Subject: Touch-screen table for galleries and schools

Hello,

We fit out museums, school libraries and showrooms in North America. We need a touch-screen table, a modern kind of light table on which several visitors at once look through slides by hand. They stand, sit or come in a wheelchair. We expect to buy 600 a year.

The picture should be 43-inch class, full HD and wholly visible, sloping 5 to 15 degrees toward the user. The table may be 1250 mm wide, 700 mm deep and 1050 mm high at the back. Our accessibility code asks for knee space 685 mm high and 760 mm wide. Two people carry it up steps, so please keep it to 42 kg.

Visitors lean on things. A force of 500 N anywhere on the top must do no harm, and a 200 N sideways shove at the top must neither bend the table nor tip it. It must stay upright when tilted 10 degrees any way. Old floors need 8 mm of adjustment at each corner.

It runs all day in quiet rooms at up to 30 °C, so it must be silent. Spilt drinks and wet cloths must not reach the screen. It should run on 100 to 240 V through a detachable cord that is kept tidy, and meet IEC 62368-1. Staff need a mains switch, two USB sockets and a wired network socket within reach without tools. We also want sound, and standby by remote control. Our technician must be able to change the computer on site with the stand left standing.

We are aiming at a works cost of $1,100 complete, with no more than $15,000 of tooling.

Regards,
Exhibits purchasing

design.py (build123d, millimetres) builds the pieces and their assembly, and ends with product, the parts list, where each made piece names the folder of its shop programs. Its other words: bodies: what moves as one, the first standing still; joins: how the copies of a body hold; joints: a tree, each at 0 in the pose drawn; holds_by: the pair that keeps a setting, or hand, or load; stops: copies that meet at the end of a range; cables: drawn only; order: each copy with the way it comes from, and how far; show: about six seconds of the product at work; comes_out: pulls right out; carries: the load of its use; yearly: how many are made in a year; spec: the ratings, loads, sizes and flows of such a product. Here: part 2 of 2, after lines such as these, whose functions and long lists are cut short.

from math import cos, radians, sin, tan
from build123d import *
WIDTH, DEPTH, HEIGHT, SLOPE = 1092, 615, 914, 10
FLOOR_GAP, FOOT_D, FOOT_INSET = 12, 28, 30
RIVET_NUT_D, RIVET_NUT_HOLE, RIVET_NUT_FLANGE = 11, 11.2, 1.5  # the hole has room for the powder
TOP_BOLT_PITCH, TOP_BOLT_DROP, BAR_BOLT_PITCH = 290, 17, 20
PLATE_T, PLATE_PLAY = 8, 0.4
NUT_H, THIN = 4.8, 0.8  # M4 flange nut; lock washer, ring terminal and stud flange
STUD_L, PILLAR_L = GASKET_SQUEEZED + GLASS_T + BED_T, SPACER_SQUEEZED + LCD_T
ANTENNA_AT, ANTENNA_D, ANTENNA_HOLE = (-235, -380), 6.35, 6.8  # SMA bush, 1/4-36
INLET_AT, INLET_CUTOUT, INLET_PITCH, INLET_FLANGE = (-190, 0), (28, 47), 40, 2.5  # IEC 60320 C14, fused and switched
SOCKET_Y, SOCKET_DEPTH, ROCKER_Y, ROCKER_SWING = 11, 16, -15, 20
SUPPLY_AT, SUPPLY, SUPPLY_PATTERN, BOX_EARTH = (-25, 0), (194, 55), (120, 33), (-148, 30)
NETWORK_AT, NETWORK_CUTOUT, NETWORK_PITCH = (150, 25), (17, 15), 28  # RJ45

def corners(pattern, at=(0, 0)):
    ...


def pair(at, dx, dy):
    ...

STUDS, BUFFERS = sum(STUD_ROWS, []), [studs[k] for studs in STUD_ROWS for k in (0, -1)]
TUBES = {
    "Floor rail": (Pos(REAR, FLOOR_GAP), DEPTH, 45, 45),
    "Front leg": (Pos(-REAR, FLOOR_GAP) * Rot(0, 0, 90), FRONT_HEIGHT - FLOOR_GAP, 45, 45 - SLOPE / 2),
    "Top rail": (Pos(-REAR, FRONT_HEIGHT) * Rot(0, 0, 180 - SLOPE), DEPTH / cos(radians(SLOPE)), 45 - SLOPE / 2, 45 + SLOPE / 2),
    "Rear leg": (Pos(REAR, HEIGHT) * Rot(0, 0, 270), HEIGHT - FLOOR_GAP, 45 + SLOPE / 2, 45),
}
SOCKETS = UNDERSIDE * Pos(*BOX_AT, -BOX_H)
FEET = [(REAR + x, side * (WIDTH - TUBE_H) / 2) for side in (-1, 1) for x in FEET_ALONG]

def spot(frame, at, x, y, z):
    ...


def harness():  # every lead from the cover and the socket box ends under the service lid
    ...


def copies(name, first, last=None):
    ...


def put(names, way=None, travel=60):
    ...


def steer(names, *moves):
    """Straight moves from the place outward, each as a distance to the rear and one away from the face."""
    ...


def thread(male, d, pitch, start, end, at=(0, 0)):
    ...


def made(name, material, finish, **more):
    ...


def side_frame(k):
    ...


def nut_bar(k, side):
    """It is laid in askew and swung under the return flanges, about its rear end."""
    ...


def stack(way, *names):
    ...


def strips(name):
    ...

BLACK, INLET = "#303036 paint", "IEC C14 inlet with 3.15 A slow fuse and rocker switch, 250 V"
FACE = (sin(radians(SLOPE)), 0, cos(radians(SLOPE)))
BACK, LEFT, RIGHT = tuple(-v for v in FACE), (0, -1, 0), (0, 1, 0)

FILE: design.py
STRIPS = {"gasket": ("foam", "black rubber"), "bed": ("rubber EPDM", "black rubber"), "spacer": ("foam", "#d8d9db plastic")}
product = {
    "name": "Touch screen table, 43 inch",
    "yearly": 600,
    "pieces": {
        **{name: piece for tube in [*TUBES, "Sleeve", "Crossbar"] for name, piece in made(tube, "mild steel S235", BLACK).items()},

        **made("End plate", "mild steel S235", BLACK, threads=[thread(False, 8, 1.25, 0, PLATE_T, p) for p in pair((0, 0), 0, BAR_BOLT_PITCH)]),
        **made("Cable duct", "PVC", "#303036 plastic"),
        **made("Bezel", "steel S355MC", BLACK),
        **made("Nut bar", "mild steel S235", BLACK),
        **made("Bottom cover", "aluminium 5052-H32", BLACK),
        **made("Service lid", "aluminium 5052-H32", BLACK),
        **made("Socket box", "steel DC01", BLACK),
        **made("Eye window", "acrylic", "#200808 plastic"),
        **{name: piece for sheet in ("Long ledge", "Short ledge", "LCD bracket", "Carrier")
           for name, piece in made(sheet, "galvanised steel DX51D", "zinc steel").items()},
        **{name: piece for length in ("Long", "Short") for kind in STRIPS for name, piece in made(f"{length} {kind}", *STRIPS[kind]).items()},
        **made("Glass buffer", "rubber EPDM", "black rubber"),
        **made("Driver board", "FR4", "green plastic"),
        **made("Port board", "FR4", "green plastic"),
        "Touch glass": {"bought": "toughened glass with bonded 10-point capacitive touch sensor, 970 x 562 x 6", "material": "glass", "finish": "clear"},
        "LCD module": {"bought": "43 inch LCD display module 1920 x 1080, 42 W: LED backlight 2 x 15 V 1.2 A, timing board 12 V 0.5 A",
                       "finish": "#e6e7e9 plastic", "grams": 7500},

        "Power supply": {"bought": "enclosed power supply 100-240 V to 24 V 120 W", "finish": "aluminium", "grams": 350,
                         "threads": [thread(False, 3, 0.5, 0, 7, p) for p in corners(SUPPLY_PATTERN)]},
        "Computer": {"bought": "single-board computer 12 V 10 W with heat spreader, LVDS and amplifier", "finish": "green plastic", "grams": 240},
        "Thermal pad": {"bought": "soft thermal gap pad 80 x 60 x 4, 3 W/mK", "material": "silicone", "finish": "blue plastic", "grams": 50},
        "Grommet": {"bought": "rubber grommet 20 x 25", "material": "rubber", "finish": "black rubber"},
        "Touch controller": {"bought": "USB touch controller module 5 V 0.5 W", "finish": "blue plastic", "grams": 20},
        "Speaker": {"bought": "box speaker 8 ohm 8 W", "finish": "black plastic", "grams": 90},
        "Mains inlet": {"bought": INLET, "finish": "black plastic", "grams": 30},
        "Rocker": {"bought": INLET, "finish": "red plastic", "grams": 2},
        "Network socket": {"bought": "RJ45 panel socket with lead", "finish": "black plastic", "grams": 20,
                           "threads": [thread(False, 3, 0.5, 0, 7, p) for p in pair((0, 0), NETWORK_PITCH, 0)]},
        "Antenna": {"bought": "2.4 GHz panel antenna with lead", "finish": "black plastic", "grams": 15, "threads": [thread(True, ANTENNA_D, 25.4 / 36, 0, 9)]},
        "Antenna nut": {"bought": "SMA panel nut 1/4-36", "material": "brass", "finish": "brass", "threads": [thread(False, ANTENNA_D, 25.4 / 36, 0, 2)]},
        "Cord connector": {"bought": "IEC C13 connector of the mains cord", "finish": "black plastic", "grams": 30},
        "Wall plug": {"bought": "NEMA 5-15P earthed plug of the mains cord", "finish": "black plastic", "grams": 35},
        "Foot": {"bought": "levelling foot 28 x M8 with plastic pad", "finish": "chrome", "grams": 25, "threads": [thread(True, 8, 1.25, FLOOR_GAP - RIVET_NUT_FLANGE, 36)]},
        "Rivet nut": {"bought": "rivet nut M8, knurled", "material": "steel", "finish": "zinc steel", "threads": [thread(False, 8, 1.25, -RIVET_NUT_FLANGE, 14)]},
        "Weld nut": {"bought": "weld nut DIN 929 M8", "material": "mild steel S235", "finish": BLACK, "threads": [thread(False, 8, 1.25, -1, 6.5)]},
        "Weld stud": {"bought": "tapped weld stud ISO 13918 IT M4x10", "material": "mild steel S235", "finish": "steel",
                      "threads": [thread(False, 4, 0.7, STUD_L, STUD_L - 7)]},
        "Pillar": {"bought": "hexagon spacer M4x13, male and female", "material": "steel", "finish": "zinc steel",
                   "threads": [thread(True, 4, 0.7, 0, -8), thread(False, 4, 0.7, PILLAR_L, PILLAR_L - 8)]},
        "Earth nut": {"bought": "serrated flange nut M4", "material": "steel", "finish": "zinc steel", "threads": [thread(False, 4, 0.7, 0, NUT_H)]},
        "Earth washer": {"bought": "toothed lock washer DIN 6798 A M4", "material": "steel", "finish": "zinc steel"},
        "Earth terminal": {"bought": "ring terminal M4", "material": "copper", "finish": "tin"},
        **{name: {"bought": size, "finish": "blackened steel"} for name, size in {
            "Frame screw": "ISO7380 M8x45", "Cover screw": "ISO7045 M4x6", "Box screw": "ISO7045 M4x6", "Lid screw": "ISO7045 M4x8",
            "Socket screw": "ISO7045 M3x6", "Supply screw": "ISO7045 M3x6"}.items()},
        **{name: {"bought": size} for name, size in {
            "Ledge screw": "ISO7045 M4x8", "Bracket screw": "ISO7045 M4x8", "Carrier screw": "ISO7045 M4x10", "Unit screw": "ISO7045 M3x6",
            "Cover post": "STANDOFF M4x20", "Standoff": "STANDOFF M3x6", "Port standoff": "STANDOFF M3x10", "Clinch nut": "CLINCH M3",
            "Return nut": "CLINCH M4", "Box nut": "CLINCH M4", "Earth stud": "STUD M4x16"}.items()},
    },
    "bodies": {"table": [], "rocker": ["Rocker-1"], **{f"foot {k}": copies("Foot", k) for k in range(1, 5)}},
    "joins": [
        *[[f"{rail}-{k}", f"{leg}-{k}", "weld"] for k in (1, 2) for rail in ("Floor rail", "Top rail") for leg in ("Front leg", "Rear leg")],  # MIG, ground flush outside
        *[[f"Sleeve-{5 * k + n}", f"{tube}-{k + 1}", "weld"] for k in (0, 1)
          for n, tube in enumerate(["Top rail"] * 3 + ["Floor rail", "Rear leg"], 1)],  # TIG, ground flush; on a mitre to both tubes
        *[[plate, "Crossbar-1", "weld"] for plate in copies("End plate", 1, 2)],  # TIG, ground flush
        *[[f"Rivet nut-{k + 1}", f"Floor rail-{k // 2 + 1}", "crimp"] for k in range(4)],
        *[[f"Weld nut-{k + 1}", f"Nut bar-{k // 3 + 1}", "weld"] for k in range(6)],  # projection welds
        *[[bar, "Bezel-1", "weld"] for bar in copies("Nut bar", 1, 2)],  # TIG: stitches along the end wall, and the corner seams in full
        *[[stud, "Bezel-1", "weld"] for stud in copies("Weld stud", 1, len(STUDS))],  # stud welds, with a long chuck
        *[[f"{length} {kind}-{k}", face, "glue"] for length in ("Long", "Short") for k in (1, 2)
          for kind, face in (("gasket", "Bezel-1"), ("bed", "Touch glass-1"), ("spacer", f"{length} ledge-{k}"))],
        *[[long, short, "glue"] for long in copies("Long gasket", 1, 2) for short in copies("Short gasket", 1, 2)],
        ["Thermal pad-1", "Computer-1", "glue"],  # by its one tacky face
        ["Eye window-1", "Socket box-1", "glue"],
        # These fasteners are clinched: the sheet flows into their grooves
        *[[part, "Bezel-1", "press"] for part in copies("Return nut", 1, 10)],
        *[[part, "Carrier-1", "press"] for part in copies("Cover post", 1, 8) + copies("Standoff", 1, 12) + ["Earth stud-2"]],
        *[[part, "Bottom cover-1", "press"] for part in copies("Standoff", 13, 16) + copies("Box nut", 1, 6)],
        *[[part, "Socket box-1", "press"] for part in copies("Clinch nut", 1, 2) + copies("Port standoff", 1, 4) + ["Earth stud-1"]],
        ["Cord connector-1", "Mains inlet-1", "press"],  # plugged in, and held by its contact springs
        ["Cable duct-1", "Rear leg-2", "glue"],  # by double-sided tape, which is not drawn
    ],
    "joints": [
        {"name": "switch", "type": "hinge", "on": "table", "moves": "rocker", "at": list(spot(SOCKETS, INLET_AT, 0, ROCKER_Y, 0)),
         "axis": [0, 1, 0], "range": [0, ROCKER_SWING], "holds_by": ["Mains inlet-1", "Rocker-1"]},
        *[{"name": f"level {k}", "type": "screw", "on": "table", "moves": f"foot {k}", "at": [*p, 0], "axis": [0, 0, -1], "pitch": 1.25,
           "range": [0, 21 * 360], "comes_out": True} for k, p in enumerate(FEET, 1)],  # the first 10 mm level the table
    ],
    "stops": [{"joint": f"level {k}", "at": 0, "between": [f"Foot-{k}", f"Rivet nut-{k}"]} for k in range(1, 5)],
    "cables": harness(),
    "order": [
        side_frame(1), side_frame(2),
        {"group": "crossbar", "steps": [put(["Crossbar-1"]), put(["End plate-1"], LEFT), put(["End plate-2"], RIGHT)]},
        {"group": "carrier", "steps": [
            put(["Carrier-1"]), put(copies("Standoff", 1, 12) + copies("Cover post", 1, 8) + ["Earth stud-2"], FACE),
            put(["Computer-1", "Driver board-1", "Touch controller-1"], BACK), put(copies("Unit screw", 1, 12), BACK)]},
        {"group": "box", "steps": [
            put(["Socket box-1"]), put(copies("Port standoff", 1, 4) + ["Earth stud-1"], BACK), put(copies("Clinch nut", 1, 2), FACE),
            steer(["Port board-1"], (3, 0), (0, -60)), put(copies("Unit screw", 17, 20), FACE), steer(["Eye window-1"], (-20, 0)),
            *stack(FACE, "Earth washer-1", "Earth terminal-1", "Earth nut-1", "Earth terminal-2", "Earth terminal-3", "Earth nut-2"),
            put(["Network socket-1", "Power supply-1"], FACE), put(["Mains inlet-1", "Rocker-1"], BACK),
            put(copies("Socket screw", 1, 4) + copies("Supply screw", 1, 4), BACK)]},
        {"group": "cover", "steps": [
            put(["Bottom cover-1"]), put(copies("Standoff", 13, 16), BACK), put(copies("Box nut", 1, 6), FACE),
            put(["Grommet-1", "Speaker-1", "Speaker-2"], FACE), put(copies("Unit screw", 13, 16), FACE),
            put(["Antenna-1"], BACK), put(["Antenna nut-1"], FACE),
            put(["@box"], BACK), put(copies("Box screw", 1, 6), BACK)]},  # its leads are laid from the grommet to the hatch while the cover is open
        # The table is built upside down: the housing lies on padding, and the frames are brought to it from the sides
        put(["Bezel-1"]), *nut_bar(1, -1), *nut_bar(2, 1), put(copies("Weld stud", 1, len(STUDS)), BACK),
        steer(copies("Return nut", 1, 5), (0, -4), (-16, 0), (0, 60)), steer(copies("Return nut", 6, 10), (0, -4), (16, 0), (0, 60)),
        *strips("gasket"), put(copies("Glass buffer", 1, 8), BACK), put(["Touch glass-1"], BACK), *strips("bed"),
        steer(["Long ledge-1"], (0, 12), (-14, 0), (0, 60)), put(["Long ledge-2", "Short ledge-1", "Short ledge-2"], BACK),
        put(copies("Ledge screw", 1, 8) + copies("Pillar", 1, 12), BACK), *strips("spacer"), put(["LCD module-1"], BACK),
        steer(["LCD bracket-1"], (-8, 0), (0, 60)), put(copies("LCD bracket", 2, 6), BACK), put(copies("Bracket screw", 1, 8), BACK),
        steer(["@carrier"], (-8, 0), (0, 60)), put(copies("Carrier screw", 1, 4), BACK),
        put(["@cover"], BACK), put(copies("Cover screw", 1, 10), BACK),

        *stack(BACK, "Earth washer-2", "Earth terminal-4", "Earth nut-3", "Thermal pad-1", "Service lid-1"), put(copies("Lid screw", 1, 8), BACK),
        put(["@frame 1"], LEFT), put(copies("Frame screw", 1, 3), LEFT), put(["@crossbar"], RIGHT), put(copies("Frame screw", 4, 5), LEFT),
        put(["@frame 2"], RIGHT), put(copies("Frame screw", 6, 10), RIGHT),
        put(["Cable duct-1"], LEFT), put(["Cord connector-1"], BACK), put(["Wall plug-1"], (0, 0, 1)),
    ],
    "show": [{"move": {"switch": ROCKER_SWING}, "seconds": 1}, {"move": {"switch": 0}, "seconds": 1}, {"light": True, "seconds": 4}],
    "carries": [{"on": ["Touch glass-1"], "newtons": 500}],
    "spec": {"size": [None, WIDTH, HEIGHT], "grams": 41000, "volts": 120, "watts": 95,
             "loads": [{"on": "Top rail-1", "newtons": 200, "way": [0, 1, 0]}]},
}
